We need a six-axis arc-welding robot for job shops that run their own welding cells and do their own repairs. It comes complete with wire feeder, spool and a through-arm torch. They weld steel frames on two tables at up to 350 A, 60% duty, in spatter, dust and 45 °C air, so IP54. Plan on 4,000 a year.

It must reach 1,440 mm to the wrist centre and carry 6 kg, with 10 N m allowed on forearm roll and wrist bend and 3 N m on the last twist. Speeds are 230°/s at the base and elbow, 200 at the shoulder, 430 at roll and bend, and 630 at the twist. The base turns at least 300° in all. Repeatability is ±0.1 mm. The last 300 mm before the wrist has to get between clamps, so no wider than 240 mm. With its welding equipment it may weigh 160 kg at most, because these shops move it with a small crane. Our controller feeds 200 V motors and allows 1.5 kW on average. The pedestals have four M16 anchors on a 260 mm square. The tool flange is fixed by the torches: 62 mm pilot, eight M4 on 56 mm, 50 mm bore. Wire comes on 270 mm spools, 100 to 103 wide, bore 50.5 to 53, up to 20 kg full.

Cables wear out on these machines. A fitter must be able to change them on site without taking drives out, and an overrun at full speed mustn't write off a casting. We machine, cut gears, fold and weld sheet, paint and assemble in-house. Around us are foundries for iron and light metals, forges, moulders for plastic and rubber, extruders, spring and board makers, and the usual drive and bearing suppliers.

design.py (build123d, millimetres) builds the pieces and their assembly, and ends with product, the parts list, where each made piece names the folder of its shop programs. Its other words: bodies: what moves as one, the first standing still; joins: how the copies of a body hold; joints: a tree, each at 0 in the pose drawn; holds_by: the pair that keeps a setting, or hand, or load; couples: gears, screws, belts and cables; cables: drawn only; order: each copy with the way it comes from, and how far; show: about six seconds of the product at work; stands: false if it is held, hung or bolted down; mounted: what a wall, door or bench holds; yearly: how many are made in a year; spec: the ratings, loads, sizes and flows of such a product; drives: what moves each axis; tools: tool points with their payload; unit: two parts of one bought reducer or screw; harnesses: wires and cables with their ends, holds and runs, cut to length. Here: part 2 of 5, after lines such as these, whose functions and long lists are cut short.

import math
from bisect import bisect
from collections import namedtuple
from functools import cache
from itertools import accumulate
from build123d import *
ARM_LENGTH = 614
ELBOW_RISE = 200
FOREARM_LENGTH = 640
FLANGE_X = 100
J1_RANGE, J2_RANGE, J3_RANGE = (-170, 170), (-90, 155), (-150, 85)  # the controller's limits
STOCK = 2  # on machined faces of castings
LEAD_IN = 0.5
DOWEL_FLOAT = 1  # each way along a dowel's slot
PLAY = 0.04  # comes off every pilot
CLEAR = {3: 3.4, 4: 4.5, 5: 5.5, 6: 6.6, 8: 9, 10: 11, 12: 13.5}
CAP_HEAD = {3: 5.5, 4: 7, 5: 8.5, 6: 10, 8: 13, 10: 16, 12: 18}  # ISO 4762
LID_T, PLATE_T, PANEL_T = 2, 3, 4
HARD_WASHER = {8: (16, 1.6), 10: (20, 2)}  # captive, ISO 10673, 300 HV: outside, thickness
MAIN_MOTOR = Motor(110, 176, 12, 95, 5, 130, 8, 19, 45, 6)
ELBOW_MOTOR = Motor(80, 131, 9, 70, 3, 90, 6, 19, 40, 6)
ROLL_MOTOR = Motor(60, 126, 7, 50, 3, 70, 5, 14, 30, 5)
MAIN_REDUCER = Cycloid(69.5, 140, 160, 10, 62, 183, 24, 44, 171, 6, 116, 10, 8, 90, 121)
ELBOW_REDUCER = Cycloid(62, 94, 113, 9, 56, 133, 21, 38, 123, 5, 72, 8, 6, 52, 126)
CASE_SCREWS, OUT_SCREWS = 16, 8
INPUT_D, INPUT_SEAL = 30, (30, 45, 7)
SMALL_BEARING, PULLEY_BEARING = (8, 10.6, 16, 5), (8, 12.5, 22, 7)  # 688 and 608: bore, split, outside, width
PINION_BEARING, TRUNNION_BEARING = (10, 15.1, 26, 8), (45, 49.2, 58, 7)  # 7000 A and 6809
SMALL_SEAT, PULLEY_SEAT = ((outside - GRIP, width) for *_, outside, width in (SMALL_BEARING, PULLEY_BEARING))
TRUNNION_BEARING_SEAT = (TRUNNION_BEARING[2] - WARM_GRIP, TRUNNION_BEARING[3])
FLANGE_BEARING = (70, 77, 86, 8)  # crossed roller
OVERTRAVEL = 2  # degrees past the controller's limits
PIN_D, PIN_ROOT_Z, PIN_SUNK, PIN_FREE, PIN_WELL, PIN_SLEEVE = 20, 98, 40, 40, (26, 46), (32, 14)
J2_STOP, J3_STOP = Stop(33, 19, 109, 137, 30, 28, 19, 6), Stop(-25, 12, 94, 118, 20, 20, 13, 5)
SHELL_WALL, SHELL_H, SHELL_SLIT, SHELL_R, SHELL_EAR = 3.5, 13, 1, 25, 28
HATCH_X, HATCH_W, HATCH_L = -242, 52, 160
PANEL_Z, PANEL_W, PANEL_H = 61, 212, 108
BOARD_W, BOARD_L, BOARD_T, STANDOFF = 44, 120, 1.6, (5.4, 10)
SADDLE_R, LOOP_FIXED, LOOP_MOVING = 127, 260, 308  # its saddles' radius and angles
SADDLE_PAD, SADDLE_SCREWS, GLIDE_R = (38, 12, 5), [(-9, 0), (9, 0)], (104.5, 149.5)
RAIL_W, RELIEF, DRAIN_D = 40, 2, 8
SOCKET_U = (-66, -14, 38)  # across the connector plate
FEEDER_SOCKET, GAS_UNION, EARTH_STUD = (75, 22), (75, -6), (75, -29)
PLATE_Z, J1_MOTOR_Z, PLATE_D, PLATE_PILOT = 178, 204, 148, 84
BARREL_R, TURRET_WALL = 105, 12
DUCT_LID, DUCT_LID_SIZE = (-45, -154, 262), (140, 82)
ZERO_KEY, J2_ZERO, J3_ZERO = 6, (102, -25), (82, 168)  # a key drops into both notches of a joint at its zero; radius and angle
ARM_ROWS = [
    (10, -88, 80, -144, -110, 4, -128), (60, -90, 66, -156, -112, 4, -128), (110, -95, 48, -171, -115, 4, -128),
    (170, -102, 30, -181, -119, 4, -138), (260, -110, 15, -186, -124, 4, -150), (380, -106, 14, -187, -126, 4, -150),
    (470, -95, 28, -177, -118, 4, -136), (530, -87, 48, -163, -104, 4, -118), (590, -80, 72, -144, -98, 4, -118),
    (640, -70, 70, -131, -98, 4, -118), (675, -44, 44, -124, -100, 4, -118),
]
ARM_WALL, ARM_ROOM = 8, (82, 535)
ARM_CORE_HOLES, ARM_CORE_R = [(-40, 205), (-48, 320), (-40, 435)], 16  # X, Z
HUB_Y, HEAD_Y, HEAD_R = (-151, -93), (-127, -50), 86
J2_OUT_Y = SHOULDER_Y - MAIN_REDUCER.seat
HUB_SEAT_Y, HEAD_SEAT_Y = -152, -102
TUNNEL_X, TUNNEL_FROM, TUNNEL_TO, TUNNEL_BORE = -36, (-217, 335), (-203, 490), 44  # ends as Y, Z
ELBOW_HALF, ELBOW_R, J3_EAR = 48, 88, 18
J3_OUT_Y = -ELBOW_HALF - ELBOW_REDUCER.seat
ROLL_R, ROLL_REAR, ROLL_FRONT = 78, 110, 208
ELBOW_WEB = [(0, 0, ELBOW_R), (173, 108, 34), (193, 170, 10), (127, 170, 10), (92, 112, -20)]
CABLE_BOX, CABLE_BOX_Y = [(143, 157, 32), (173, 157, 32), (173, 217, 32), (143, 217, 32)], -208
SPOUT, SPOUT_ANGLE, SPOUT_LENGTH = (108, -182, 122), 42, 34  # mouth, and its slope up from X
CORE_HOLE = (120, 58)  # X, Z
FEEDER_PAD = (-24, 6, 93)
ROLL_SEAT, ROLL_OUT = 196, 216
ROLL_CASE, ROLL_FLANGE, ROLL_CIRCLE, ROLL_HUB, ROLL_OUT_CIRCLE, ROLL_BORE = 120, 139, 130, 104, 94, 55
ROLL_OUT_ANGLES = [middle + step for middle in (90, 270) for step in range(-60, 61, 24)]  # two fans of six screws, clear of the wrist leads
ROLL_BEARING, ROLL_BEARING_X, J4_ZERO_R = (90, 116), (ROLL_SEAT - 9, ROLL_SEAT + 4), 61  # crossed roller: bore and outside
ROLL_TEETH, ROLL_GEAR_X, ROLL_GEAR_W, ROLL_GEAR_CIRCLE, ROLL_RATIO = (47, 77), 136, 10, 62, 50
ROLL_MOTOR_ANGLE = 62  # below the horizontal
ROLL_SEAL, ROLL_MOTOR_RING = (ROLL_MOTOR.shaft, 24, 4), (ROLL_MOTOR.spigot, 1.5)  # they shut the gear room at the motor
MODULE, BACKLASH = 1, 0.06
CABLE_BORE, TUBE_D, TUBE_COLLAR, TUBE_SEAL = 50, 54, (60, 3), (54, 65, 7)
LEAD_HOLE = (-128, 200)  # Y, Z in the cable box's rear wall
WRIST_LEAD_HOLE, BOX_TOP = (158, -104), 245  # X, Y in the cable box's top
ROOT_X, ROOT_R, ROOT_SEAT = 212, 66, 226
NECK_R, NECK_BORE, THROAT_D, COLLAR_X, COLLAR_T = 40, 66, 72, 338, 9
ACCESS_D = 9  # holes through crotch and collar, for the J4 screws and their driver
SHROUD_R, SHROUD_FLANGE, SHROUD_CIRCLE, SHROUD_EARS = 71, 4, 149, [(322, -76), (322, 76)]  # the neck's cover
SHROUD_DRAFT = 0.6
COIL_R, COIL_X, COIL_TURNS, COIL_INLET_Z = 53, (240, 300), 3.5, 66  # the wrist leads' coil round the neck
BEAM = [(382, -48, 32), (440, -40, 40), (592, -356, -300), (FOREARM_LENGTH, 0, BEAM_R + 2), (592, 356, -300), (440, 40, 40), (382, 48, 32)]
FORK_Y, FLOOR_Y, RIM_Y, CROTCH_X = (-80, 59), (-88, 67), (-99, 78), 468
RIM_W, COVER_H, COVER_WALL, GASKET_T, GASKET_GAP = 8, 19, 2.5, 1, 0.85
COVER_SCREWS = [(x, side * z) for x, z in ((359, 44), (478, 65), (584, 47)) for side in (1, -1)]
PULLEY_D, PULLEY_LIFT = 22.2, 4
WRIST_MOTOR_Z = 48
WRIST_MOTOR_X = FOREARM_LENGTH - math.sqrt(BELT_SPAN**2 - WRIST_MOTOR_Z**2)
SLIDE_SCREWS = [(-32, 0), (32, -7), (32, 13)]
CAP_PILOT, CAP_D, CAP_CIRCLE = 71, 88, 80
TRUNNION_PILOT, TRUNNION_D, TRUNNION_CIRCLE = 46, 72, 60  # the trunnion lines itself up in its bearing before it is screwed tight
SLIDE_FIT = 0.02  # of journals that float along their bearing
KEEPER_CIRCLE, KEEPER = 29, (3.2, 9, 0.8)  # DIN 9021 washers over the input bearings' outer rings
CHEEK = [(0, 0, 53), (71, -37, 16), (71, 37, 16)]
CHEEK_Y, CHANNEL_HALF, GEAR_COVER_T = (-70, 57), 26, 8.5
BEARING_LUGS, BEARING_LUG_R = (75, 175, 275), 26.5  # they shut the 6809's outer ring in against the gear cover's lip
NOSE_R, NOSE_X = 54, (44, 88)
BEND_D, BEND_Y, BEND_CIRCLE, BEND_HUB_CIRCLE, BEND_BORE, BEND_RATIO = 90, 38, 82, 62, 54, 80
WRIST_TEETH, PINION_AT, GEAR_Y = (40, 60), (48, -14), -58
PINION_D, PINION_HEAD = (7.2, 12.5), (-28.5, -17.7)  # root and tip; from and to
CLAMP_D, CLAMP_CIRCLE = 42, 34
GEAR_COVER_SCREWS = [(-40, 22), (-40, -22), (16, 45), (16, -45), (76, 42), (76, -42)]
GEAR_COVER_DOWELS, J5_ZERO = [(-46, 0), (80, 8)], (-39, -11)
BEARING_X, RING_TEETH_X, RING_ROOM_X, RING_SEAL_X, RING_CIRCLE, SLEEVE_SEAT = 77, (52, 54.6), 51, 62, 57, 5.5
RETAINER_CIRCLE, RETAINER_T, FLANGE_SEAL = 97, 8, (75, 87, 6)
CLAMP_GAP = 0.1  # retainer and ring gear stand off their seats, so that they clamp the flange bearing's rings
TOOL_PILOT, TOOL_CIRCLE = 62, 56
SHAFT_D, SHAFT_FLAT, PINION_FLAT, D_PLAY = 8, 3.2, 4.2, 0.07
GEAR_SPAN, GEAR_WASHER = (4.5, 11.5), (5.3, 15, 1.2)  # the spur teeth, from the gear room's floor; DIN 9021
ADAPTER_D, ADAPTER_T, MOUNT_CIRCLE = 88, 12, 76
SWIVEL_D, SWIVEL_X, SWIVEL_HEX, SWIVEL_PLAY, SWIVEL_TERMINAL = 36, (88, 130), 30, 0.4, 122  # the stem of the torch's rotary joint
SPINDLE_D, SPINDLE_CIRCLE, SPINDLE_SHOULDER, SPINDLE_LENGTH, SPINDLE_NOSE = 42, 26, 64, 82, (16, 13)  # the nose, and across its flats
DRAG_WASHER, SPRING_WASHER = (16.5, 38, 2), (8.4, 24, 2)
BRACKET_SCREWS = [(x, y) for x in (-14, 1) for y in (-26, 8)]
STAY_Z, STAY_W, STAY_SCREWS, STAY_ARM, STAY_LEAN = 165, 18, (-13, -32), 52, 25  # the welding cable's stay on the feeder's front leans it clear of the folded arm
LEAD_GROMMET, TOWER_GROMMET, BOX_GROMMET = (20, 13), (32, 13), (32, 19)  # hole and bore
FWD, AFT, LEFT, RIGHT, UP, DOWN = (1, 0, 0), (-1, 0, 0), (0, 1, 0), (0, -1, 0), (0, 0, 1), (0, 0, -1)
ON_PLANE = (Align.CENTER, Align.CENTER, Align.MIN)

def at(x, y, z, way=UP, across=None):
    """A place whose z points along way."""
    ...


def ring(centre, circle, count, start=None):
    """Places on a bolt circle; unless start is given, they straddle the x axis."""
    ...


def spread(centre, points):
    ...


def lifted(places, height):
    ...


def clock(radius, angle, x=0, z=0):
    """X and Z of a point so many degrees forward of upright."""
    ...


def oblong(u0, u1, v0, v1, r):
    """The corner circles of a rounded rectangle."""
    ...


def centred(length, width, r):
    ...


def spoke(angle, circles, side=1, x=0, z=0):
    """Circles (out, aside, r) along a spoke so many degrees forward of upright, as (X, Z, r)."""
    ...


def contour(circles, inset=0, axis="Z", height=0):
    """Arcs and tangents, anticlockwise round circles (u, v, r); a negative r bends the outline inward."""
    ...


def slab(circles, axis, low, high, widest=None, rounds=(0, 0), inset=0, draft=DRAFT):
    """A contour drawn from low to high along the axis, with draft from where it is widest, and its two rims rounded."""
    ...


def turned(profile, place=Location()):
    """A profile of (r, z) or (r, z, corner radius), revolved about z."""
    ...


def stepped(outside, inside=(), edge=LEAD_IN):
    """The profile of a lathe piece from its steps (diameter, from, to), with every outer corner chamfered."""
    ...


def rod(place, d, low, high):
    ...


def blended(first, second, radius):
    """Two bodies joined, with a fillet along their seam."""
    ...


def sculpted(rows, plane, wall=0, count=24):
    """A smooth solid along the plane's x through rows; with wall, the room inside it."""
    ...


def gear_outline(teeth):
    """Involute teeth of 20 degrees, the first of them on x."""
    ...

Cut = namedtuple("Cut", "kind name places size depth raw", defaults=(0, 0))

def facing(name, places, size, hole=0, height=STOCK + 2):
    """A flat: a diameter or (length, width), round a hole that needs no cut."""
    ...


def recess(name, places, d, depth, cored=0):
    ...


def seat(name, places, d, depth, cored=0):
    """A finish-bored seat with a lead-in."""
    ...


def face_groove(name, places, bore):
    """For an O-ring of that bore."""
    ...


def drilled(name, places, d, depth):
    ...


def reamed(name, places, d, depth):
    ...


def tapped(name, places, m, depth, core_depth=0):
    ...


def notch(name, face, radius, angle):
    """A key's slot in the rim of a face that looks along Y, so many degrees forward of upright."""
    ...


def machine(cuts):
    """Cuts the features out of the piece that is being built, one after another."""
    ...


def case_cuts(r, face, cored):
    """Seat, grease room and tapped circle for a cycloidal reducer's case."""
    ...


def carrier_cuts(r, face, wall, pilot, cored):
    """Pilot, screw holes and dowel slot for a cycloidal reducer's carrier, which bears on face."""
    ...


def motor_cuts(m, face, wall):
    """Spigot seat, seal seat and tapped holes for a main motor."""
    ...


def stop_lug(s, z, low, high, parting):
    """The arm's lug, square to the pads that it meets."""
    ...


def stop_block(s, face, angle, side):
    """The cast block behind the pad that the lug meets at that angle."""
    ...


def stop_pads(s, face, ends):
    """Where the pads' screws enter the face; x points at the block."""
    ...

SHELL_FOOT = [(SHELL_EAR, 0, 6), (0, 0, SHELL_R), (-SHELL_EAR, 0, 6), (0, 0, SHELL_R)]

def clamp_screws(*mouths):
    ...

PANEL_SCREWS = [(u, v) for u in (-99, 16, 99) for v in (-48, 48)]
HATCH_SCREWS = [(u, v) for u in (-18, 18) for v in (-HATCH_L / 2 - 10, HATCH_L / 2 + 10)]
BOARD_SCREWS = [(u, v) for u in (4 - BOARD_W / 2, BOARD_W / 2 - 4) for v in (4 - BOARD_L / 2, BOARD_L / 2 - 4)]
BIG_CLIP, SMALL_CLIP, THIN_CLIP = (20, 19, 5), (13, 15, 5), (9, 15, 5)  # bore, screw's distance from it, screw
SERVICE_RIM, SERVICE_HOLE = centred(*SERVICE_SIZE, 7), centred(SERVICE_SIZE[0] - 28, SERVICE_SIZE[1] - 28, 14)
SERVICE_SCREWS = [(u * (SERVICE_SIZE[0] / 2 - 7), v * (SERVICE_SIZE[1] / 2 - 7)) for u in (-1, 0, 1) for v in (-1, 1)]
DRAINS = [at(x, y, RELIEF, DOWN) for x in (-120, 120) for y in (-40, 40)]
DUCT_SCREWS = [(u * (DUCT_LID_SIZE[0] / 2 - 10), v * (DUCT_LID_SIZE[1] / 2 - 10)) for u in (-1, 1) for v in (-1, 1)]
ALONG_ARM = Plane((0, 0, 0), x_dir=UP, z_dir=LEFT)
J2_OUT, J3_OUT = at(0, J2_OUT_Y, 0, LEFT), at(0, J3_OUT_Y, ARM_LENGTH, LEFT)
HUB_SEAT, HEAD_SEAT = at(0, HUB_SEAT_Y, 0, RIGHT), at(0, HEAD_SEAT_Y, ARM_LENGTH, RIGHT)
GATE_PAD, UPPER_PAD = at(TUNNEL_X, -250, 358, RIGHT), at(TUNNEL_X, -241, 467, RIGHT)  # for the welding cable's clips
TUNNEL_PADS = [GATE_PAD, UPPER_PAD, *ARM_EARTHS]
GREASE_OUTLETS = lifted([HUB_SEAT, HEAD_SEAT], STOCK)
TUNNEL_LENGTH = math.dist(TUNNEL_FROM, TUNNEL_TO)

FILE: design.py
TUNNEL = at(TUNNEL_X, *TUNNEL_FROM, (0, TUNNEL_TO[0] - TUNNEL_FROM[0], TUNNEL_TO[1] - TUNNEL_FROM[1]))
TUNNEL_MOUTHS = [TUNNEL * Pos(0, 0, z) * Rot(0, 0, 45) * Rot(tilt, 0, 0) for z, tilt in ((-4, 180), (TUNNEL_LENGTH + 4, 0))]


@cache
def arm_skin():
    """The bowed beam between its two hubs, with the harness tunnel on its outer side."""
    low, high = ARM_ROWS[0][6], ARM_ROWS[-1][6]
    with BuildPart() as skin:
        hood = TUNNEL * slab([(0, 0, TUNNEL_BORE / 2 + 7), (24, 58, 8), (-28, 58, 8), (*clock(SHELL_EAR, 225), 8)], "Z", -2, TUNNEL_LENGTH + 2, rounds=(3, 3), draft=0)
        add(blended(sculpted(ARM_ROWS, ALONG_ARM), hood, 8))
        add([mouth * slab(SHELL_FOOT, "Z", -3, 0, draft=0) for mouth in TUNNEL_MOUTHS])  # seats for the harness clamps
        add(slab([(0, 0, BARREL_R + 1)], "Y", HUB_Y[0], HUB_Y[1] + STOCK, low, rounds=(12, 0)))
        add(slab([(0, ARM_LENGTH, HEAD_R)], "Y", HEAD_Y[0], HEAD_Y[1] + STOCK, high, rounds=(7, 0)))
        add(slab([(0, 0, 84)], "Y", -190, HUB_Y[0] + 0.5, draft=15), mode=Mode.SUBTRACT)  # room for the screw heads
        add(slab([(0, 0, 72)], "Y", HUB_SEAT_Y - STOCK, HUB_Y[0] + 2, HUB_Y[0] + 2, draft=10))
        add(stop_lug(J2_STOP, 0, low - 5, HUB_Y[1] - 1, low))
        add(stop_lug(J3_STOP, ARM_LENGTH, high - 5, HEAD_Y[1] - 1, high))
        add(slab([(*clock(70, -122, 0, ARM_LENGTH), 30)], "Y", high - 6, -64, high, rounds=(5, 8)))  # keel under the head
        for angle in (128, 168):  # zeroing bosses, run out to the parting
            add(slab([(*clock(82, angle, 0, ARM_LENGTH), 8)], "Y", high, HEAD_Y[1] - 3, rounds=(0, 3)))
        add(turned([(0, STOCK), (47, STOCK, 3), (52, -10, 5), (71, -10, 6), (72.5, 21), (105, 70), (0, 70)], HEAD_SEAT), mode=Mode.SUBTRACT)
        add([pad * slab([(0, 0, 12 if pad is GATE_PAD else 9)], "Z", -12, STOCK, draft=4) for pad in TUNNEL_PADS])
        for r, out, rim in ((MAIN_REDUCER, J2_OUT, 50), (ELBOW_REDUCER, J3_OUT, 44)):  # cups that hide the reducers
            wall, step = r.flange / 2 + 2, r.flange_from - r.screw - 2
            add(turned([(0, -5), (21, -5, 2), (23, STOCK), (r.carrier / 2 - 3, STOCK), (r.carrier / 2 - 2, 8), (r.case / 2 + 2, 8), (r.case / 2 + 3, step), (wall, step, 1.5), (wall + 1.2, rim), (0, rim)], out), mode=Mode.SUBTRACT)
    return skin.part


def arm_core_holes():
    return [slab([(x, z, ARM_CORE_R)], "Y", -150, -95) for x, z in ARM_CORE_HOLES]


@cache
def arm_rooms():
    with BuildPart() as room:
        add(sculpted(ARM_ROWS, ALONG_ARM, ARM_WALL))
        with Locations((0, 0, ARM_ROOM[0])):
            Box(400, 500, ARM_ROOM[1] - ARM_ROOM[0], align=ON_PLANE, mode=Mode.INTERSECT)
        add([rod(J2_OUT, 2 * BARREL_R - 6, -80, 80), turned([(0, -60), (81, -60), (81, 21), (114, 70), (0, 70)], HEAD_SEAT)], mode=Mode.SUBTRACT)
        add(arm_core_holes())
    return room.part, rod(TUNNEL, TUNNEL_BORE, -6, TUNNEL_LENGTH + 6)


ARM_CUTS = [
    tapped("grease outlets", GREASE_OUTLETS, 8, 17, 20),
    facing("hub rim", [at(0, HUB_Y[1], 0, LEFT)], 2 * BARREL_R + 6, 180),
    *carrier_cuts(MAIN_REDUCER, J2_OUT, J2_OUT_Y - HUB_SEAT_Y, 8, 40),
    facing("head rim", [at(0, HEAD_Y[1], ARM_LENGTH, LEFT)], 2 * HEAD_R + 4, 130),
    *carrier_cuts(ELBOW_REDUCER, J3_OUT, J3_OUT_Y - HEAD_SEAT_Y, 8, 40),
    facing("hub screw seats", ring(HUB_SEAT, MAIN_REDUCER.out_circle, OUT_SCREWS), HARD_WASHER[10][0] + 2),
    facing("head screw seats", ring(HEAD_SEAT, ELBOW_REDUCER.out_circle, OUT_SCREWS), HARD_WASHER[8][0] + 2),
    notch("J2 zero notch", at(0, HUB_Y[1], 0, LEFT), *J2_ZERO),
    notch("J3 zero notch", at(0, HEAD_Y[1], ARM_LENGTH, LEFT), *J3_ZERO),
    facing("tunnel pads", TUNNEL_PADS, 26, height=5),
    tapped("clip and earth screws", TUNNEL_PADS, 5, 8.6, 9.8),
]


def make_lower_arm():
    with BuildPart() as arm:
        add(arm_skin())
        add(arm_rooms(), mode=Mode.SUBTRACT)
        machine([*ARM_CUTS, clamp_screws(*TUNNEL_MOUTHS)])
    return arm.part


# ================================================================ elbow housing
J3_SEAT, J3_MOTOR = at(0, -ELBOW_HALF, 0, RIGHT), at(0, 0, 0, LEFT)
J3_NIPPLE = ring(J3_MOTOR, 96, 1, 0)
J3_ENDS = [(J3_STOP.lug - limit + side * OVERTRAVEL, side) for limit, side in zip(J3_RANGE, (1, -1))]
J3_PADS = stop_pads(J3_STOP, J3_SEAT, J3_ENDS)
J3_EARS = [spoke(angle, [(74, 8, 4), (J3_STOP.outer - 3, 16, 4), (J3_STOP.outer - 3, 49, 4), (46, 62, 4)], side) for angle, side in J3_ENDS]
ROLL_AXIS = at(0, 0, ELBOW_RISE, FWD)
ROLL_MOTOR_AXIS = ring(ROLL_AXIS, MODULE * sum(ROLL_TEETH), 1, -ROLL_MOTOR_ANGLE)[0]
ROLL_BACK, J4_MOTOR = (axis * Pos(0, 0, ROLL_REAR) * Rot(180, 0, 0) for axis in (ROLL_AXIS, ROLL_MOTOR_AXIS))
J4_SEAT = ROLL_AXIS * Pos(0, 0, ROLL_SEAT)
BOX_FACE = at(0, CABLE_BOX_Y, 0, RIGHT)
BOX_SCREWS = [(122, 200), (194, 200), (180, 138), (158, 238)]
SPOUT_MOUTH = at(*SPOUT, (-math.cos(math.radians(SPOUT_ANGLE)), 0, -math.sin(math.radians(SPOUT_ANGLE)))) * Rot(0, 0, 45)
LEAD_MOUTH = at(ROLL_REAR + 3.5, *LEAD_HOLE, AFT)
WRIST_LEAD_MOUTH = at(*WRIST_LEAD_HOLE, BOX_TOP)
ELBOW_EARTHS = [at(ROLL_REAR + 4, LEAD_HOLE[0] - 42, LEAD_HOLE[1], AFT), at(WRIST_LEAD_HOLE[0], WRIST_LEAD_HOLE[1] - 46, BOX_TOP)]
SHROUD_SCREWS = ring(Pos(0, 0, ROLL_FRONT), SHROUD_CIRCLE, 8)
J4_GREASE = spread(ROLL_BACK, [(-40, -30, -1), (48, -12, -1)])
CLIP_BOSSES = [(98, 26), (153, 72)]
ELBOW_CLIPS = [ROLL_BACK * Pos(0, -68, -1) * Rot(0, 0, 90), *[at(x, ELBOW_HALF + 8, z, LEFT) * Rot(0, 0, -130) for x, z in CLIP_BOSSES]]


@cache
def elbow_skin():
    """The J3 barrel, the web that rises from it, the J4 barrel and the cable box."""
    motor = ROLL_MOTOR_AXIS.position
    with BuildPart() as skin:
        barrel = turned([(0, ROLL_REAR - STOCK), (38, ROLL_REAR - STOCK), (39, ROLL_REAR + 1), (ROLL_R, ROLL_REAR + 1, 3), (ROLL_R, ROLL_FRONT + STOCK, 3), (0, ROLL_FRONT + STOCK)], ROLL_AXIS * Rot(0, 0, 90))
        add(blended(slab(ELBOW_WEB, "Y", 1 - ELBOW_HALF, ELBOW_HALF, 0, rounds=(5, 7)), barrel, 10))
        add(slab([(motor.Y, motor.Z, 43)], "X", ROLL_REAR - STOCK, 160, rounds=(0, 14), draft=3))
        add(slab(CABLE_BOX, "Y", CABLE_BOX_Y - STOCK, -20, -20, draft=1))
        add(slab([(160, 150, 44)], "Y", -105, -40, -40, draft=17))  # the box flares into the web
        x, z = SPOUT[::2]
        spout = [(*clock(along, 90 - SPOUT_ANGLE, *clock(side, -SPOUT_ANGLE, x, z)), 5) for along, side in ((5, 23), (5, -23), (42, -23), (42, 23))]
        add(slab(spout, "Y", CABLE_BOX_Y - STOCK, SPOUT[1] + 27, rounds=(0, 3), draft=0))
        add(slab([(0, 0, ELBOW_R - 7)], "Y", -ELBOW_HALF - STOCK, -40, -40))
        add([slab(ear, "Y", -ELBOW_HALF, J3_EAR - ELBOW_HALF, rounds=(0, 3), draft=0) for ear in J3_EARS])
        add([stop_block(J3_STOP, J3_SEAT, angle, side) for angle, side in J3_ENDS])
        x, y, z = FEEDER_PAD
        add(slab(oblong(x - 23, x + 23, 70, z + STOCK + 1, 4), "Y", -34, 38, 0, rounds=(2, 2)))
        for x, z in CLIP_BOSSES:
            add(slab([(x, z, 10)], "Y", ELBOW_HALF - 2, ELBOW_HALF + 8 + STOCK, rounds=(0, 1.5), draft=5))
        add(slab([(0, 0, 77)], "Y", STOCK, 60, 60, rounds=(8, 0), draft=3), mode=Mode.SUBTRACT)  # the J3 motor's well
        add(turned([(69.5, 3), (71, -36, 2), (76.5, -36, 2), (78, 3)], J3_SEAT), mode=Mode.SUBTRACT)  # lightening groove
        add(slab([(0, 0, ELBOW_REDUCER.carrier / 2 + 2)], "Y", -55, -23), mode=Mode.SUBTRACT)
    return skin.part


@cache
def elbow_rooms():
    """The gear room, the cable box's room, and the web's hollow."""
    with BuildPart() as gears:
        add(turned([(0, 90), (27, 90), (27, 130), (56, 130, 4), (ROLL_CASE / 2 - STOCK, 154), (ROLL_CASE / 2 - STOCK, 230), (0, 230)], ROLL_AXIS))
        add(rod(ROLL_MOTOR_AXIS, ROLL_MOTOR.spigot - 2 * STOCK, 90, 147))
    with BuildPart() as box:
        add(slab(CABLE_BOX, "Y", CABLE_BOX_Y + 11, -30, -20, rounds=(3, 3), inset=6, draft=1))
        add(rod(ROLL_AXIS, 2 * ROLL_R - 4, 100, 220), mode=Mode.SUBTRACT)
        add(Solid.make_box(200, 60, 200, Plane((60, -52, 90))), mode=Mode.SUBTRACT)
        add(slab(CABLE_BOX, "Y", CABLE_BOX_Y - 25, CABLE_BOX_Y + 16, CABLE_BOX_Y + 16, inset=17))
        add(rod(SPOUT_MOUTH, TUNNEL_BORE, -SPOUT_LENGTH - 6, 6))
        add([place * slab([(0, 0, 9)], "Z", -14, 0, 0, draft=8) for place in ELBOW_EARTHS], mode=Mode.SUBTRACT)
    with BuildPart() as web:
        add(slab([(58, -30, 12), (172, 110, 26), (184, 135, 12), (134, 135, 12), (93, 112, -28), (40, 68, 12)], "Y", -39, 40, 0, rounds=(4, 4)))
        add([rod(J3_MOTOR, 2 * ELBOW_R - 4, -60, 60), rod(ROLL_AXIS, 2 * ROLL_R - 4, 100, 220), rod(ROLL_MOTOR_AXIS, 82, 100, 157)], mode=Mode.SUBTRACT)
        add(slab([(*CORE_HOLE, 15)], "Y", -70, 70, 0))  # core holes
    return gears.part, box.part, web.part


ELBOW_CUTS = [
    tapped("J4 grease holes", J4_GREASE, 6, 10, 22),
    facing("reducer face", [J3_SEAT], 2 * ELBOW_R + 4, 90),
    *case_cuts(ELBOW_REDUCER, J3_SEAT, 0),
    tapped("J3 stop pads", J3_PADS, J3_STOP.screw, 11),
    notch("J3 zero notch", J3_SEAT, *J3_ZERO),
    facing("cable box rim", [BOX_FACE * Pos(147, 176)], (124, 156)),
    tapped("cover screws", spread(BOX_FACE, BOX_SCREWS), 4, 8.5),
    facing("J3 motor face", [J3_MOTOR], 116),
    *motor_cuts(ELBOW_MOTOR, J3_MOTOR, 21),
    tapped("grease inlet", J3_NIPPLE, 6, 9, 23),
    facing("clip boss", ELBOW_CLIPS[1:], 22),
    facing("front face", lifted([ROLL_AXIS], ROLL_FRONT), 2 * ROLL_R + 4, 110),
    recess("J4 flange room", lifted([ROLL_AXIS], ROLL_FRONT), ROLL_FLANGE + 2, ROLL_FRONT - ROLL_SEAT, 112),
    seat("J4 reducer seat", [J4_SEAT], ROLL_CASE, 42, 112),
    tapped("J4 reducer screws", ring(J4_SEAT, ROLL_CIRCLE, 12), 4, 11.5),
    tapped("neck cover screws", [ROLL_AXIS * place for place in SHROUD_SCREWS], 3, 8),
    facing("seal boss", [ROLL_BACK], 80, 46),
    facing("J4 motor face", [at(*J4_MOTOR.position, AFT)], (90, 86)),
    seat("tube seal", [ROLL_BACK], *TUBE_SEAL[1:], 50),
    recess("tube passage", [ROLL_BACK], TUBE_D + 4, 22, 50),
    seat("J4 motor spigot", [J4_MOTOR], ROLL_MOTOR.spigot, 39),
    recess("J4 motor O-ring", [J4_MOTOR], ROLL_MOTOR.spigot + 4, 0.8 * ROLL_MOTOR_RING[1], ROLL_MOTOR.spigot - 4),
    tapped("J4 motor screws", ring(J4_MOTOR, ROLL_MOTOR.circle, 4), ROLL_MOTOR.screw, 11),
    tapped("cable clips", ELBOW_CLIPS, 5, 10),
    facing("lead outlet", [LEAD_MOUTH], BOX_GROMMET[0] + 7),
    recess("lead outlet", [LEAD_MOUTH], BOX_GROMMET[0], 10),
    facing("feeder pad", [at(*FEEDER_PAD, across=LEFT)], (90, 50), height=5),
    tapped("feeder bracket screws", spread(at(*FEEDER_PAD), BRACKET_SCREWS), 6, 10),
    facing("wrist lead outlet", [WRIST_LEAD_MOUTH], LEAD_GROMMET[0] + 8),
    drilled("wrist lead outlet", [WRIST_LEAD_MOUTH], LEAD_GROMMET[0], 8),
    facing("earth points", ELBOW_EARTHS, 16),
    tapped("earth screws", ELBOW_EARTHS, 5, 9),
]


def make_elbow_housing():
    with BuildPart() as elbow:
        add(elbow_skin())
        add(elbow_rooms(), mode=Mode.SUBTRACT)
        machine([*ELBOW_CUTS, clamp_screws(SPOUT_MOUTH)])
    return elbow.part


# ================================================================ forearm
FORE_AXIS = at(0, 0, 0, FWD)
J4_OUT = at(ROLL_OUT, 0, 0, AFT)
J4_DOWEL = reamed("J4 dowel", ring(J4_OUT, ROLL_OUT_CIRCLE, 1, 90), 4, 6)
BELT_FLOORS = [at(0, y, 0, way) for y, way in zip(FLOOR_Y, (RIGHT, LEFT))]
COVER_FACES = [at(0, y, 0, way) for y, way in zip(RIM_Y, (RIGHT, LEFT))]
J6_MOTOR, J5_MOTOR = (floor * Pos(WRIST_MOTOR_X, WRIST_MOTOR_Z) for floor in BELT_FLOORS)
TRUNNION_SEAT, CAP_SEAT = (floor * Pos(FOREARM_LENGTH, 0) for floor in BELT_FLOORS)
VENTS = [(x, z) for x in (378, 446) for z in (-14, 14)]
TIE_BAR = (380, -COIL_R - 12)  # X, Y
COIL_OUTLET = at(COLLAR_X + 1, -COIL_R - 1, 0, AFT)
NECK_BOSSES = [at(COIL_X[1] + SMALL_CLIP[1] + step, NECK_R + 5, 0, LEFT, AFT) for step in (0, 13)]  # the coil's clip, and the earth screw
ROLL_OUT_SCREWS = [ring(Pos(0, 0, ROLL_OUT), ROLL_OUT_CIRCLE, 1, angle)[0] for angle in ROLL_OUT_ANGLES]


def over_j4_screws(x, way=FWD):
    """Where the J4 screws' axes pass through a wall."""
    return [at(x, place.position.X, place.position.Y, way) for place in ROLL_OUT_SCREWS]


def fork_gap(reach=100):
    return slab(oblong(CROTCH_X, 722, *FORK_Y, 16), "Z", -reach, reach, draft=0)


@cache
def forearm_skin():
    """Root flange, neck, and the body with a belt room in each side."""
    with BuildPart() as skin:
        root = [(0, ROOT_X - STOCK), (ROOT_R, ROOT_X - STOCK), (ROOT_R, ROOT_SEAT + STOCK), (NECK_R, ROOT_SEAT + STOCK + 2)]
        add(turned([*root, (NECK_R, COLLAR_X + 4), (0, COLLAR_X + 4)], FORE_AXIS * Rot(0, 0, 90)))
        add(rod(FORE_AXIS * Rot(0, 0, 90), 2 * SHROUD_R, COLLAR_X - 2, COLLAR_X + 34) & slab(oblong(COLLAR_X, 400, -90, 90, 5), "Y", -80, 80, 0, draft=1))
        add(slab([(boss.position.X, 0, 7.5) for boss in NECK_BOSSES], "Y", NECK_R - 2, NECK_BOSSES[0].position.Y + STOCK, draft=4))
        add(slab(BEAM, "Y", RIM_Y[0] - STOCK, RIM_Y[1] + STOCK, 0))
        for floor in BELT_FLOORS:
            room = slab(BEAM, "Z", STOCK, 20, 20, rounds=(2, 0), inset=RIM_W + 1)
            bosses = [slab([(x, z, 7.5)], "Z", 0, 22, draft=4) for x, z in COVER_SCREWS]
            add(floor * room.cut(*bosses), mode=Mode.SUBTRACT)
    return skin.part


@cache
def forearm_rooms():
    """Neck bore, motor room with its four windows, and the gap between the beams."""
    with BuildPart() as room:
        add(turned([(0, 190), (CABLE_BORE / 2 - STOCK, 190), (CABLE_BORE / 2 - STOCK, ROOT_SEAT + STOCK), (NECK_BORE / 2, ROOT_SEAT + STOCK), (NECK_BORE / 2, COLLAR_X + COLLAR_T), (FORK_Y[1] - 2, COLLAR_X + COLLAR_T, 4), (FORK_Y[1] - 2, 400), (THROAT_D / 2, 400), (THROAT_D / 2, 480), (0, 480)], FORE_AXIS))
        add(slab([BEAM[0], (440, -53, 27), (440, 53, 27), BEAM[-1]], "Y", FORK_Y[0], FORK_Y[1], 0, rounds=(3, 3), inset=6, draft=0.5))
        for side in (1, -1):
            window = oblong(WRIST_MOTOR_X - 24, WRIST_MOTOR_X + 24, side * WRIST_MOTOR_Z - 21, side * WRIST_MOTOR_Z + 21, 3)
            add(slab(window, "Y", FLOOR_Y[0] - STOCK - 2, FLOOR_Y[1] + STOCK + 2, draft=0))
        add(fork_gap())
        add(rod(COIL_OUTLET, LEAD_GROMMET[0], -24, 6))
        add([rod(at(*TIE_BAR, 0, FWD), 8, -14, 84), rod(at(TIE_BAR[0] - 12, TIE_BAR[1], 0, RIGHT), 10, -3, 20)], mode=Mode.SUBTRACT)  # bar that the wrist harness is tied to
    return (room.part,)


J5_ZERO_HOLE = reamed("J5 zero pin", [TRUNNION_SEAT * Pos(*J5_ZERO, STOCK)], 4, 12)  # it runs out of the belt room, and a plug shuts it once the zero is set
FOREARM_CUTS = [
    drilled("vents", [place for floor in BELT_FLOORS for place in lifted(spread(floor, VENTS), STOCK)], 7, 16),
    facing("root face", [at(ROOT_X, 0, 0, AFT)], 2 * ROOT_R + 6, 40),
    seat("J4 pilot", [at(ROOT_X, 0, 0, AFT)], ROLL_HUB, ROLL_OUT - ROOT_X, 44),
    seat("guide tube collar", [J4_OUT], *TUBE_COLLAR, 44),
    recess("liner's bore", [J4_OUT], TUBE_D + 0.4, 13, 44),
    drilled("J4 screws", over_j4_screws(ROLL_OUT, AFT), CLEAR[5], 15),
    J4_DOWEL,
    reamed("J4 zero pin", [at(ROOT_X, 0, -J4_ZERO_R, AFT)], 4, 18),
    Cut("collar", "J4 screw seat", lifted([FORE_AXIS], ROOT_SEAT), 2 * ROOT_R + 2, 6, 2 * NECK_R + 3),
    facing("neck bosses", NECK_BOSSES, 18),
    tapped("clip and earth screws", NECK_BOSSES, 5, 8.6, 9.6),
    facing("cover rims", [face * Pos(523, 0) for face in COVER_FACES], (356, 164)),
    tapped("cover screws", [p for face in COVER_FACES for p in spread(face, COVER_SCREWS)], 4, 9),
    Cut("pocket", "motor plate seats", [J6_MOTOR, J5_MOTOR], (84, 42), STOCK + 3),
    tapped("motor plate screws", spread(J6_MOTOR, SLIDE_SCREWS) + spread(J5_MOTOR, SLIDE_SCREWS), 4, 9.5),
    facing("cap seat", [CAP_SEAT], CAP_D + 2, 0, STOCK + 3),
    seat("cap pilot", [CAP_SEAT], CAP_PILOT, 9),
    tapped("cap screws", ring(CAP_SEAT, CAP_CIRCLE, 8), 4, 9.5),
    facing("trunnion seat", [TRUNNION_SEAT], TRUNNION_D + 2),
    seat("trunnion pilot", [TRUNNION_SEAT], TRUNNION_PILOT, 9),
    tapped("trunnion screws", ring(TRUNNION_SEAT, TRUNNION_CIRCLE, 4), 4, 9.5),
    J5_ZERO_HOLE,
]
ACCESS_HOLES = drilled("access holes", over_j4_screws(CROTCH_X + 1) + over_j4_screws(COLLAR_X + COLLAR_T), ACCESS_D, COLLAR_T + 2)

def make_forearm():
    with BuildPart() as forearm:
        add(forearm_skin())
        add(forearm_rooms(), mode=Mode.SUBTRACT)
        machine([*FOREARM_CUTS, ACCESS_HOLES])
    return forearm.part


COIL_INLET = at(COIL_X[0], -COIL_R, COIL_INLET_Z)
SHROUD_HEADS = [place * Pos(0, 0, SHROUD_FLANGE - (abs(place.position.Y) - 2) * math.tan(math.radians(SHROUD_DRAFT))) for place in SHROUD_SCREWS]


def shroud_shape(upper):
    """One half of the neck's cover, open downward: its outside, and the room under it."""
    end, inner = COLLAR_X - 1, SHROUD_R - COVER_WALL
    with BuildPart() as outside:
        for r, front in ((ROLL_R, ROLL_FRONT + SHROUD_FLANGE), (SHROUD_R, end)):
            add(rod(FORE_AXIS, 2 * r, ROLL_FRONT, front + 1) & slab(oblong(0, front, -100, 100, 5), "Z", 0, 90, draft=SHROUD_DRAFT))
        add([slab([(x, y - math.copysign(7, y), 6), (x, y, 6)], "Z", 0, 8, rounds=(0, 1)) for x, y in SHROUD_EARS])
        add(slab(oblong(ROLL_FRONT + 1, SHROUD_EARS[0][0], -SHROUD_R - 3, SHROUD_R + 3, 1), "Z", 0, COVER_WALL, rounds=(0, 0.8), draft=3))  # ribs along the seam
        if upper:
            add(slab([(COIL_X[0], -COIL_R, 16)], "Z", 1, COIL_INLET_Z, rounds=(0, 1)))
    with BuildPart() as room:
        add(turned([(0, ROLL_FRONT), (inner + 1, ROLL_FRONT), (inner + 1, ROLL_FRONT + 2.4), (inner, ROLL_FRONT + 2.9), (inner, end), (0, end)], FORE_AXIS))
        if upper:
            add(slab([(COIL_X[0], -COIL_R, 13.5)], "Z", 0, COIL_INLET_Z - 6, rounds=(0, 1)))
            add(slab([(COIL_X[0], -COIL_R, LEAD_GROMMET[0] / 2)], "Z", COIL_INLET_Z - 7, COIL_INLET_Z, draft=1))
        split(bisect_by=Plane.XY)
    return outside.part, room.part


def shroud_cuts(upper):
    ears = [at(x, y, 0, DOWN) for x, y in SHROUD_EARS]
    flange = drilled("flange screws", [FORE_AXIS * place * Rot(180, 0, 0) for place in SHROUD_SCREWS[:4]], CLEAR[3], SHROUD_FLANGE + 1)
    return [flange, tapped("ear screws", ears, 4, 10) if upper else drilled("ear screws", ears, CLEAR[4], 9)]


def neck_cover(upper):
    outside, room = shroud_shape(upper)
    with BuildPart() as cover:
        add(outside)
        add(room, mode=Mode.SUBTRACT)
        machine(shroud_cuts(upper))
    return cover.part


def make_upper_neck_cover():
    return neck_cover(True)


def make_lower_neck_cover():
    return neck_cover(False)


def cover_shape():
    """The belt cover's outside, and the room under it."""
    crown = slab(BEAM, "Z", 0, COVER_H, rounds=(0, 11), inset=2.2, draft=5)
    wells = [slab([(x, z, 5), (x - 14 * (x < 400), z + math.copysign(14, z) * (x > 400), 6.5)], "Z", 4, 30, 4, draft=-3) for x, z in COVER_SCREWS]
    bosses = [slab([(x, z, 7.5), (x - 14 * (x < 400), z + math.copysign(14, z) * (x > 400), 9)], "Z", -2, 30, -2, draft=-3) for x, z in COVER_SCREWS]
    room = slab(BEAM, "Z", -1, COVER_H - COVER_WALL, rounds=(0, 11 - COVER_WALL), inset=2.2 + COVER_WALL, draft=5)
    return crown.cut(*wells), room.cut(*bosses)


COVER_CUTS = [drilled("cover screws", spread(at(0, 0, 0, DOWN), COVER_SCREWS), CLEAR[4], 5)]


def make_belt_cover():
    outside, room = cover_shape()
    with BuildPart() as cover:
        add(outside)
        add(room, mode=Mode.SUBTRACT)
        machine(COVER_CUTS)
    return cover.part


# ================================================================ wrist housing
NOSE = at(NOSE_X[1], 0, 0, FWD)
GEAR_FACE, BEND_FACE = at(0, CHEEK_Y[0], 0, RIGHT), at(0, CHEEK_Y[1], 0, LEFT)
BEND_SEAT = at(0, BEND_Y, 0, LEFT)
GEAR_SEATS = spread(at(0, GEAR_Y, 0, RIGHT), [(0, 0), PINION_AT])
PINION_SEAT_DEPTH = 2 * PINION_BEARING[3] - CLAMP_GAP
CLAMP_SCREWS = ring(GEAR_SEATS[1], CLAMP_CIRCLE, 4)
WRIST_GREASE = [at(69, 0, NOSE_R - 1), at(0, GEAR_Y - 5, 50)]  # inlet at the ring gear, outlet at the spur gears


@cache
def wrist_skin():
    with BuildPart() as skin:
        add(slab(CHEEK, "Y", CHEEK_Y[0] - STOCK, CHEEK_Y[1] + STOCK, 0))
        add(turned([(0, 50), (46, 50), (NOSE_R, 66, 10), (NOSE_R, NOSE_X[1] + STOCK), (0, NOSE_X[1] + STOCK)], FORE_AXIS))
        add(slab([(0, 0, 35), (*PINION_AT, 33), (58, 22, 15)], "Y", CHEEK_Y[0] - 4, GEAR_Y - STOCK, rounds=(0, 1), draft=2), mode=Mode.SUBTRACT)  # spur gears' room
        add([slab(spoke(90 - angle, oblong(BEARING_LUG_R, 46, -6, 6, 3)), "Y", CHEEK_Y[0] - STOCK, GEAR_Y, GEAR_Y) for angle in BEARING_LUGS])
        add(GEAR_SEATS[1] * slab([(0, 0, PINION_BEARING[2] / 2 - STOCK)], "Z", STOCK - PINION_SEAT_DEPTH, 3, 3, rounds=(2, 0), draft=3), mode=Mode.SUBTRACT)
        add(slab([(0, 0, BEND_D / 2 - STOCK)], "Y", BEND_Y + STOCK, 70, 70), mode=Mode.SUBTRACT)
    return skin.part


@cache
def wrist_rooms():
    """The torch cable's channel between the cheeks, and the flange's bore."""
    with BuildPart() as room:
        channel = [(-70, -70, 9), (48, -70, 9), (74, -28, -30), (74, 28, -30), (48, 70, 9), (-70, 70, 9)]
        add(slab(channel, "Y", -CHANNEL_HALF, CHANNEL_HALF, 0, rounds=(5, 5)))
        relief = [(-59, -59, 9), (21, -59, 9), (46, 0, -16), (34, 30, 9), (34, 59, 9), (-59, 59, 9)]  # round the hypoid pinion's bearings
        add(slab(relief, "Y", GEAR_Y + 12, 0, 0, rounds=(6, 0)))
        add(turned([(0, 30), (23, 30), (23, RING_ROOM_X + STOCK), (39, RING_ROOM_X + STOCK), (39, 100), (0, 100)], FORE_AXIS))
    return (room.part,)


WRIST_CUTS = [
    facing("reducer cheek", [BEND_FACE * Pos(17, 0)], (146, 112)),
    seat("J5 reducer seat", [BEND_FACE], BEND_D, CHEEK_Y[1] - BEND_Y),
    tapped("J5 reducer screws", ring(BEND_SEAT, BEND_CIRCLE, 12), 3, 7.5),
    seat("J5 input bearing", [BEND_SEAT], *SMALL_SEAT),
    recess("shaft end", [BEND_SEAT], 13, 7),
    facing("gear cheek", [GEAR_FACE * Pos(17, 0)], (146, 112)),
    facing("gear room's floor", GEAR_SEATS, CLAMP_D + 3),
    seat("input bearing", GEAR_SEATS[:1], *SMALL_SEAT),
    recess("shaft end", GEAR_SEATS[:1], 13, 7),
    seat("pinion bearings", GEAR_SEATS[1:], PINION_BEARING[2], PINION_SEAT_DEPTH),
    recess("inner ring's relief", GEAR_SEATS[1:], 21, PINION_SEAT_DEPTH + 0.6),
    recess("hypoid pinion passage", GEAR_SEATS[1:], 14, 0.7 - PINION_HEAD[0]),
    tapped("bearing clamp screws", CLAMP_SCREWS, 3, 7.5),
    tapped("gear cover screws", spread(GEAR_FACE, GEAR_COVER_SCREWS), 4, 10),
    reamed("gear cover dowels", spread(GEAR_FACE, GEAR_COVER_DOWELS), 4, 6),
    facing("nose", [NOSE], 2 * NOSE_R + 4, 70),
    seat("flange bearing", [NOSE], FLANGE_BEARING[2], NOSE_X[1] - BEARING_X, 76),
    recess("ring gear room", [NOSE], 82, NOSE_X[1] - RING_ROOM_X, 44),
    seat("seal sleeve", lifted([FORE_AXIS], RING_ROOM_X), TUBE_D, SLEEVE_SEAT, 44),
    recess("cable bore", lifted([FORE_AXIS], RING_ROOM_X - SLEEVE_SEAT), CABLE_BORE, 8, 44),
    tapped("retainer screws", ring(NOSE, RETAINER_CIRCLE, 8), 3, 8),
    reamed("J6 zero pin", ring(NOSE, RETAINER_CIRCLE, 1, 0), 4, 6),
    facing("grease plugs", WRIST_GREASE, 12),
    tapped("grease holes", WRIST_GREASE, 6, 9, 17),
]


def make_wrist_housing():
    with BuildPart() as wrist:
        add(wrist_skin())
        add(wrist_rooms(), mode=Mode.SUBTRACT)
        machine(WRIST_CUTS)
    return wrist.part


# ================================================================ lathe pieces: outer and inner steps of (diameter, from, to)
TOP = Location()
PLATE_T_J1 = J1_MOTOR_Z - PLATE_Z
GEAR_END = ROLL_GEAR_X + ROLL_GEAR_W
ADAPTER_END = FLANGE_X + ADAPTER_T
PULLEY_END, COLLAR_D = PULLEY_LIFT + 19, 11
SHAFT_END = PULLEY_END - 0.3  # short of the pulley's face, so that the end screw clamps pulley and inner ring to the collar
BEARING_FLOOR = PULLEY_LIFT - PULLEY_BEARING[3]
J5_TAIL, J6_FLOOR = BEND_Y - FLOOR_Y[1] - SMALL_BEARING[3], FLOOR_Y[0] - GEAR_Y
J6_TEETH = [J6_FLOOR + z for z in GEAR_SPAN]
GENERATOR_PILOT, GENERATOR_CIRCLE, GENERATOR_WEB = 18, 25, (-19, -15)
SLEEVE_CONE = 6.5  # 25 degrees, to DIN 3760: the ring gear's seal goes on blind, lip first
SLEEVE_X = (RING_ROOM_X - SLEEVE_SEAT + 0.3, RING_SEAL_X - 3, FLANGE_X - 8, FLANGE_X - 2)  # its foot, the end of the seal's track, and the web that keeps the torch's swivel still
STEPS = {
    "J1 motor plate": ([(PLATE_PILOT - PLAY, -PLATE_T_J1 - 5, -PLATE_T_J1), (142, -PLATE_T_J1, 3 - PLATE_T_J1), (PLATE_D, 3 - PLATE_T_J1, 0)], [(INPUT_D + 6, -PLATE_T_J1 - 5, -13), (INPUT_SEAL[1], -13, -6), (MAIN_MOTOR.spigot, -6, 0)]),
    "J4 pinion": ([(26, 8, ROLL_GEAR_X - ROLL_REAR), (MODULE * (ROLL_TEETH[0] + 2), ROLL_GEAR_X - ROLL_REAR, GEAR_END - ROLL_REAR)], [(ROLL_MOTOR.shaft, 8, GEAR_END - ROLL_REAR)]),
    "J4 gear": ([(MODULE * (ROLL_TEETH[1] + 2), ROLL_GEAR_X, GEAR_END)], [(ROLL_BORE, ROLL_GEAR_X, GEAR_END - 2), (68, GEAR_END - 2, GEAR_END)]),
    "Guide tube": ([(TUBE_D, ROLL_REAR - 1, ROLL_OUT), (TUBE_COLLAR[0] - PLAY, ROLL_OUT, ROLL_OUT + TUBE_COLLAR[1])], [(CABLE_BORE, ROLL_REAR - 1, ROLL_OUT + TUBE_COLLAR[1])]),
    "J5 reducer cap": ([(BEND_BORE - PLAY, -12, -10), (CAP_PILOT - PLAY, -10, 0), (CAP_D, 0, 4)], [(36, -12, -9), (19, -9, BEARING_FLOOR), (PULLEY_SEAT[0], BEARING_FLOOR, 4)]),
    "J5 input shaft": ([(SHAFT_D - SLIDE_FIT, J5_TAIL, J5_TAIL + 7), (COLLAR_D, J5_TAIL + 7, GENERATOR_WEB[0]), (GENERATOR_PILOT - PLAY, *GENERATOR_WEB), (32, GENERATOR_WEB[1], -10), (COLLAR_D, -10, BEARING_FLOOR), (SHAFT_D, BEARING_FLOOR, SHAFT_END)], []),
    "Trunnion": ([(TRUNNION_BEARING[0] - SLIDE_FIT, -17, 0), (TRUNNION_D, 0, 4)], [(36, -17, -7), (19, -7, BEARING_FLOOR), (PULLEY_SEAT[0], BEARING_FLOOR, 4)]),
    "J6 input shaft": ([(SHAFT_D - SLIDE_FIT, J6_FLOOR - SMALL_BEARING[3], J6_FLOOR + 2), (COLLAR_D, J6_FLOOR + 2, J6_TEETH[0]), (MODULE * (WRIST_TEETH[0] + 2), *J6_TEETH), (COLLAR_D, J6_TEETH[1], BEARING_FLOOR), (SHAFT_D, BEARING_FLOOR, SHAFT_END)], []),
    "Wrist gear": ([(14, CLAMP_GAP, GEAR_SPAN[0]), (MODULE * (WRIST_TEETH[1] + 2), *GEAR_SPAN)], []),
    "Seal sleeve": (
        [(TUBE_D + 0.06, SLEEVE_X[0], RING_ROOM_X), (57, RING_ROOM_X, RING_ROOM_X + 2), (TUBE_D, RING_ROOM_X + 2, SLEEVE_X[1]), (CABLE_BORE - 2, SLEEVE_X[1] + SLEEVE_CONE, SLEEVE_X[3])],
        [(CABLE_BORE, *SLEEVE_X[:2]), (CABLE_BORE - 6, *SLEEVE_X[1:3]), (SWIVEL_HEX, *SLEEVE_X[2:])],
    ),
    "Tool flange": ([(FLANGE_BEARING[0], BEARING_X - 2, BEARING_X + FLANGE_BEARING[3]), (FLANGE_SEAL[0], BEARING_X + FLANGE_BEARING[3], FLANGE_X - 4), (TOOL_PILOT - PLAY, FLANGE_X - 4, FLANGE_X)], [(CABLE_BORE, BEARING_X - 2, FLANGE_X)]),
    "Bearing retainer": ([(FLANGE_BEARING[2] - PLAY, -3, CLAMP_GAP), (2 * NOSE_R, CLAMP_GAP, RETAINER_T)], [(80, -3, 2), (FLANGE_SEAL[1], 2, RETAINER_T)]),
    "Torch insulator": ([(ADAPTER_D, FLANGE_X - 3, ADAPTER_END)], [(TOOL_PILOT, FLANGE_X - 3, FLANGE_X), (42, FLANGE_X, ADAPTER_END)]),
    "Spool spindle": ([(SPINDLE_D, 0, SPINDLE_SHOULDER), (SPINDLE_NOSE[0], SPINDLE_SHOULDER, SPINDLE_LENGTH)], []),
    "Stop pin": ([(PIN_D - PLAY, -PIN_SUNK, PIN_FREE)], []),
}


def counterbored(name, places, m, thickness, sunk):
    return [drilled(name, places, CLEAR[m], thickness + 1), recess(name + "' heads", places, CAP_HEAD[m] + 1, sunk)]


def shaft_flat(start, end, height=SHAFT_FLAT):
    return facing("flat", [at(height, 0, (start + end) / 2, FWD)], (10, end - start), height=1)


KEEPERS = ring(Pos(0, 0, 4), KEEPER_CIRCLE, 2)
J1_PLUG = at(-PLATE_D / 2 + 0.5, 0, -16.5, AFT)
PINION_SET_SCREW = at(0, 13, 17, LEFT)
PULLEY_END_CUTS = [tapped("end screw", [Pos(0, 0, SHAFT_END)], 4, 9), shaft_flat(PULLEY_LIFT + 1, PULLEY_LIFT + 9)]
CUTS = {
    "J1 motor plate": [
        *counterbored("carrier screws", ring(TOP, MAIN_REDUCER.out_circle, OUT_SCREWS), 10, PLATE_T_J1, 11),
        tapped("motor screws", ring(TOP, MAIN_MOTOR.circle, 4), MAIN_MOTOR.screw, 15),
        facing("plug's flat", [J1_PLUG], 12, height=1),
        tapped("grease outlet", [J1_PLUG], 6, 9, 57),
        face_groove("O-ring groove", [at(0, 0, -PLATE_T_J1, DOWN)], MAIN_REDUCER.face_ring),
    ],
    "J4 pinion": [tapped("set screw", [PINION_SET_SCREW], 4, 8)],
    "J4 gear": [drilled("screws", ring(at(0, 0, ROLL_GEAR_X, DOWN), ROLL_GEAR_CIRCLE, 6), CLEAR[3], 9)],
    "J5 reducer cap": [drilled("beam screws", ring(Pos(0, 0, 4), CAP_CIRCLE, 8), CLEAR[4], 5), drilled("reducer screws", ring(Pos(0, 0, 4), BEND_HUB_CIRCLE, 12), CLEAR[3], 15), tapped("keepers", KEEPERS, 3, 6.5)],
    "J5 input shaft": [tapped("generator screws", ring(at(0, 0, GENERATOR_WEB[1], DOWN), GENERATOR_CIRCLE, 4), 3, 6.5), *PULLEY_END_CUTS],
    "Trunnion": [drilled("beam screws", ring(Pos(0, 0, 4), TRUNNION_CIRCLE, 4), CLEAR[4], 5), tapped("keepers", KEEPERS, 3, 6.5)],
    "J6 input shaft": PULLEY_END_CUTS,
    "Tool flange": [
        tapped("tool screws", ring(Pos(0, 0, FLANGE_X), TOOL_CIRCLE, 8), 4, 8),
        reamed("tool dowel", ring(Pos(0, 0, FLANGE_X), TOOL_CIRCLE, 1, 0), 3, 5),
        tapped("ring gear screws", ring(at(0, 0, BEARING_X - 2, DOWN), RING_CIRCLE, 8, 0), 3, 8),
    ],
    "Bearing retainer": [
        *counterbored("screws", ring(Pos(0, 0, RETAINER_T), RETAINER_CIRCLE, 8), 3, RETAINER_T, 3),
        reamed("J6 zero pin", ring(Pos(0, 0, RETAINER_T), RETAINER_CIRCLE, 1, 0), 4, RETAINER_T + 1),  # a gauge spans it and the tool dowel
    ],
    "Torch insulator": [
        *counterbored("flange screws", ring(Pos(0, 0, ADAPTER_END), TOOL_CIRCLE, 8), 4, ADAPTER_T, 6.5),
        drilled("dowel", ring(Pos(0, 0, ADAPTER_END), TOOL_CIRCLE, 1, 0), 3.1, ADAPTER_T + 1),
        tapped("torch screws", ring(Pos(0, 0, ADAPTER_END), MOUNT_CIRCLE, 4), 5, ADAPTER_T + 5),
    ],
    "Spool spindle": [
        tapped("post screws", ring(at(0, 0, 0, DOWN), SPINDLE_CIRCLE, 3, 0), 8, 20),
        tapped("drag stud", [Pos(0, 0, SPINDLE_LENGTH)], 8, 19),
        facing("flats", [at(side * SPINDLE_NOSE[1] / 2, 0, SPINDLE_LENGTH - 5, (side, 0, 0)) for side in (1, -1)], (12, 12), height=2),
    ],
}


def lathe_piece(name, teeth=0, hole=None):
    """Revolved from its steps; then teeth, a shaped bore, and holes and flats."""
    with BuildPart() as piece:
        with BuildSketch(Plane.XZ):
            Polygon(*stepped(*STEPS[name], edge=0 if teeth else LEAD_IN), align=None)
        revolve(axis=Axis.Z)
        if teeth:
            extrude(gear_outline(teeth), amount=GEAR_END + 1, both=True, mode=Mode.INTERSECT)
        if hole:
            extrude(hole, amount=GEAR_END, both=True, mode=Mode.SUBTRACT)
        machine(CUTS.get(name, []))
    return piece.part


def d_hole():
    with BuildSketch() as hole:
        Circle((PINION_BEARING[0] + D_PLAY) / 2)
        with Locations((PINION_FLAT + D_PLAY / 2, 0)):
            Rectangle(SHAFT_D, SHAFT_D, align=(Align.MIN, Align.CENTER), mode=Mode.SUBTRACT)
    return hole.sketch


def keyway_top(m):
    return m.shaft / 2 + m.key / 2 - 0.2  # DIN 6885


def keyway(m):
    with BuildSketch() as slot:
        Rectangle(keyway_top(m), m.key + PLAY, align=(Align.MIN, Align.CENTER))
    return slot.sketch


def make_j1_motor_plate():
    return lathe_piece("J1 motor plate")


def make_j4_pinion():
    return lathe_piece("J4 pinion", ROLL_TEETH[0], keyway(ROLL_MOTOR))


def make_j4_gear():
    return lathe_piece("J4 gear", ROLL_TEETH[1])


def make_guide_tube():
    return lathe_piece("Guide tube")


def make_j5_reducer_cap():
    return lathe_piece("J5 reducer cap")


def make_j5_input_shaft():
    return lathe_piece("J5 input shaft")


def make_trunnion():
    return lathe_piece("Trunnion")


def make_j6_input_shaft():
    return lathe_piece("J6 input shaft", WRIST_TEETH[0])


def make_wrist_gear():
    return lathe_piece("Wrist gear", WRIST_TEETH[1], d_hole())


def make_seal_sleeve():
    with BuildSketch() as socket:
        RegularPolygon((SWIVEL_HEX + SWIVEL_PLAY) / 2, 6, major_radius=False)
    return lathe_piece("Seal sleeve", hole=socket.sketch)


def make_tool_flange():
    return lathe_piece("Tool flange")


def make_bearing_retainer():
    return lathe_piece("Bearing retainer")


def make_torch_insulator():
    return lathe_piece("Torch insulator")


def make_spool_spindle():
    return lathe_piece("Spool spindle")


def make_stop_pin():
    return lathe_piece("Stop pin")


GEAR_COVER_TOP, GEAR_COVER_UNDER = Pos(0, 0, GEAR_COVER_T), Rot(180, 0, 0)
GEAR_COVER_INSET = 1.6
NEAR_DOWEL, FAR_DOWEL = map(Vector, GEAR_COVER_DOWELS)
GEAR_COVER_CUTS = [
    recess("pinion's end", [Pos(*PINION_AT) * GEAR_COVER_UNDER], 17, 6.4),
    reamed("dowels", [Pos(*point) * GEAR_COVER_UNDER for point in GEAR_COVER_DOWELS], 4, GEAR_COVER_T + 1),
    Cut("slot", "far dowel's slot", [Plane(FAR_DOWEL, FAR_DOWEL - NEAR_DOWEL, DOWN).location], 4, 6, DOWEL_FLOAT / 2),  # points at the near dowel, which alone places the cover
    seat("trunnion bearing", [GEAR_COVER_UNDER], *TRUNNION_BEARING_SEAT),
    recess("trunnion passage", [GEAR_COVER_TOP], 2 * BEARING_LUG_R + 1, GEAR_COVER_T - TRUNNION_BEARING[3] + 0.5),
    reamed("J5 zero pin", spread(GEAR_COVER_TOP, [J5_ZERO]), 4, 5),
    drilled("screws", [Pos(*point) * GEAR_COVER_UNDER for point in GEAR_COVER_SCREWS], CLEAR[4], 5),
    recess("screw heads", spread(GEAR_COVER_TOP, GEAR_COVER_SCREWS), CAP_HEAD[4] + 1, 4.2),
]


def make_gear_cover():
    with BuildPart() as cover:
        extrude(Face(contour(CHEEK, GEAR_COVER_INSET)), amount=GEAR_COVER_T, dir=UP)
        machine(GEAR_COVER_CUTS)
    return cover.part


# ================================================================ sheet pieces
def flat(outline, holes, inset=0):
    """A blank: a contour, less holes given as {diameter: centres}."""
    with BuildSketch() as blank:
        make_face(contour(outline, inset).edges())
        for d, centres in holes.items():
            with Locations(*centres):
                Circle(d / 2, mode=Mode.SUBTRACT)
    return blank.sketch


SOCKET_SCREWS = [(u, v) for u in (-16, 16) for v in (-35, 35)]  # Han 6 B
SOCKET_HOLE, SOCKET_BACK = (35, 52), 16
PANEL_RIM, HATCH_RIM = centred(PANEL_W, PANEL_H + 4, 6), centred(HATCH_W + 16, HATCH_L + 40, 9)


def make_connector_plate():
    holes = {CLEAR[5]: PANEL_SCREWS, 12.2: [GAS_UNION], 20.2: [FEEDER_SOCKET], CLEAR[6]: [EARTH_STUD], 4: [(u + du, dv) for u in SOCKET_U for du, dv in SOCKET_SCREWS]}
    with BuildPart() as plate:
        extrude(flat(PANEL_RIM, holes), amount=PANEL_T)
        with BuildSketch():
            with Locations(*[(u, 0) for u in SOCKET_U]):
                RectangleRounded(*SOCKET_HOLE, 2)
        extrude(amount=PANEL_T, mode=Mode.SUBTRACT)
    return plate.part


def make_battery_lid():
    with BuildPart() as lid:
        extrude(flat(HATCH_RIM, {CLEAR[4]: HATCH_SCREWS, STANDOFF[0]: BOARD_SCREWS}), amount=PLATE_T)
    return lid.part


def make_duct_lid():
    with BuildPart() as lid:
        extrude(flat(centred(*DUCT_LID_SIZE, 12), {CLEAR[5]: DUCT_SCREWS}), amount=LID_T)
    return lid.part


def make_cable_box_lid():
    with BuildPart() as lid:
        extrude(flat(CABLE_BOX, {CLEAR[4]: BOX_SCREWS}, 3.5), amount=PLATE_T)
    return lid.part


def make_service_cover():
    with BuildPart() as cover:
        extrude(flat(SERVICE_RIM, {CLEAR[5]: SERVICE_SCREWS}), amount=PLATE_T)
    return cover.part


STAY_CLIP = Pos(STAY_SCREWS[1], 0) * Rot(0, 0, 90 - STAY_LEAN) * Pos(0, STAY_ARM)


def make_cable_stay():
    with BuildPart() as stay:
        with BuildSketch():
            first, knee = [(y, 0) for y in STAY_SCREWS]
            for tip in (first, STAY_CLIP.position):
                SlotCenterPoint((Vector(knee) + Vector(tip)) / 2, tip, STAY_W)
            with Locations(first, knee):
                Circle(CLEAR[5] / 2, mode=Mode.SUBTRACT)
            with Locations(STAY_CLIP):
                Circle(BIG_CLIP[2] / 2, mode=Mode.SUBTRACT)
        extrude(amount=PANEL_T)
    return stay.part


TIE_V = 13


def make_loop_saddle():
    """A cross: the loop is tied to both of its T-headed fingers."""
    with BuildPart() as saddle:
        with BuildSketch() as cross:
            Rectangle(*SADDLE_PAD[:2])
            Rectangle(14, 3 * TIE_V)
            with GridLocations(0, 3 * TIE_V, 1, 2):
                Rectangle(22, 5)
            fillet(cross.vertices(), 1.5)
            with Locations(*SADDLE_SCREWS):
                Circle(CLEAR[4] / 2, mode=Mode.SUBTRACT)
        extrude(amount=LID_T)
    return saddle.part


def make_glide_ring():
    """The loop rolls out on it; its ends butt against the saddle's pad."""
    with BuildPart() as glide:
        with BuildSketch() as strip:
            Circle(GLIDE_R[1])
            Circle(GLIDE_R[0], mode=Mode.SUBTRACT)
            Rectangle(2 * GLIDE_R[1], SADDLE_PAD[1] + 3, rotation=LOOP_FIXED, align=(Align.MIN, Align.CENTER), mode=Mode.SUBTRACT)
            fillet(strip.vertices(), 2)
            with Locations(*[(drain.position.X, drain.position.Y) for drain in DRAINS]):
                Circle(DRAIN_D / 2, mode=Mode.SUBTRACT)
        extrude(amount=PLATE_T)
    return glide.part


def make_spool_washer():
    """Keyed on the spindle's flats, so that the hub turns neither spring nor nut."""
    with BuildPart() as washer:
        extrude(flat([(0, 0, DRAG_WASHER[1] / 2)], {}), amount=PLATE_T)
        with BuildSketch():
            Circle(SPINDLE_NOSE[0] / 2 + 0.2)
            Rectangle(SPINDLE_NOSE[1] + 0.4, DRAG_WASHER[1], mode=Mode.INTERSECT)
        extrude(amount=PLATE_T, mode=Mode.SUBTRACT)
    return washer.part
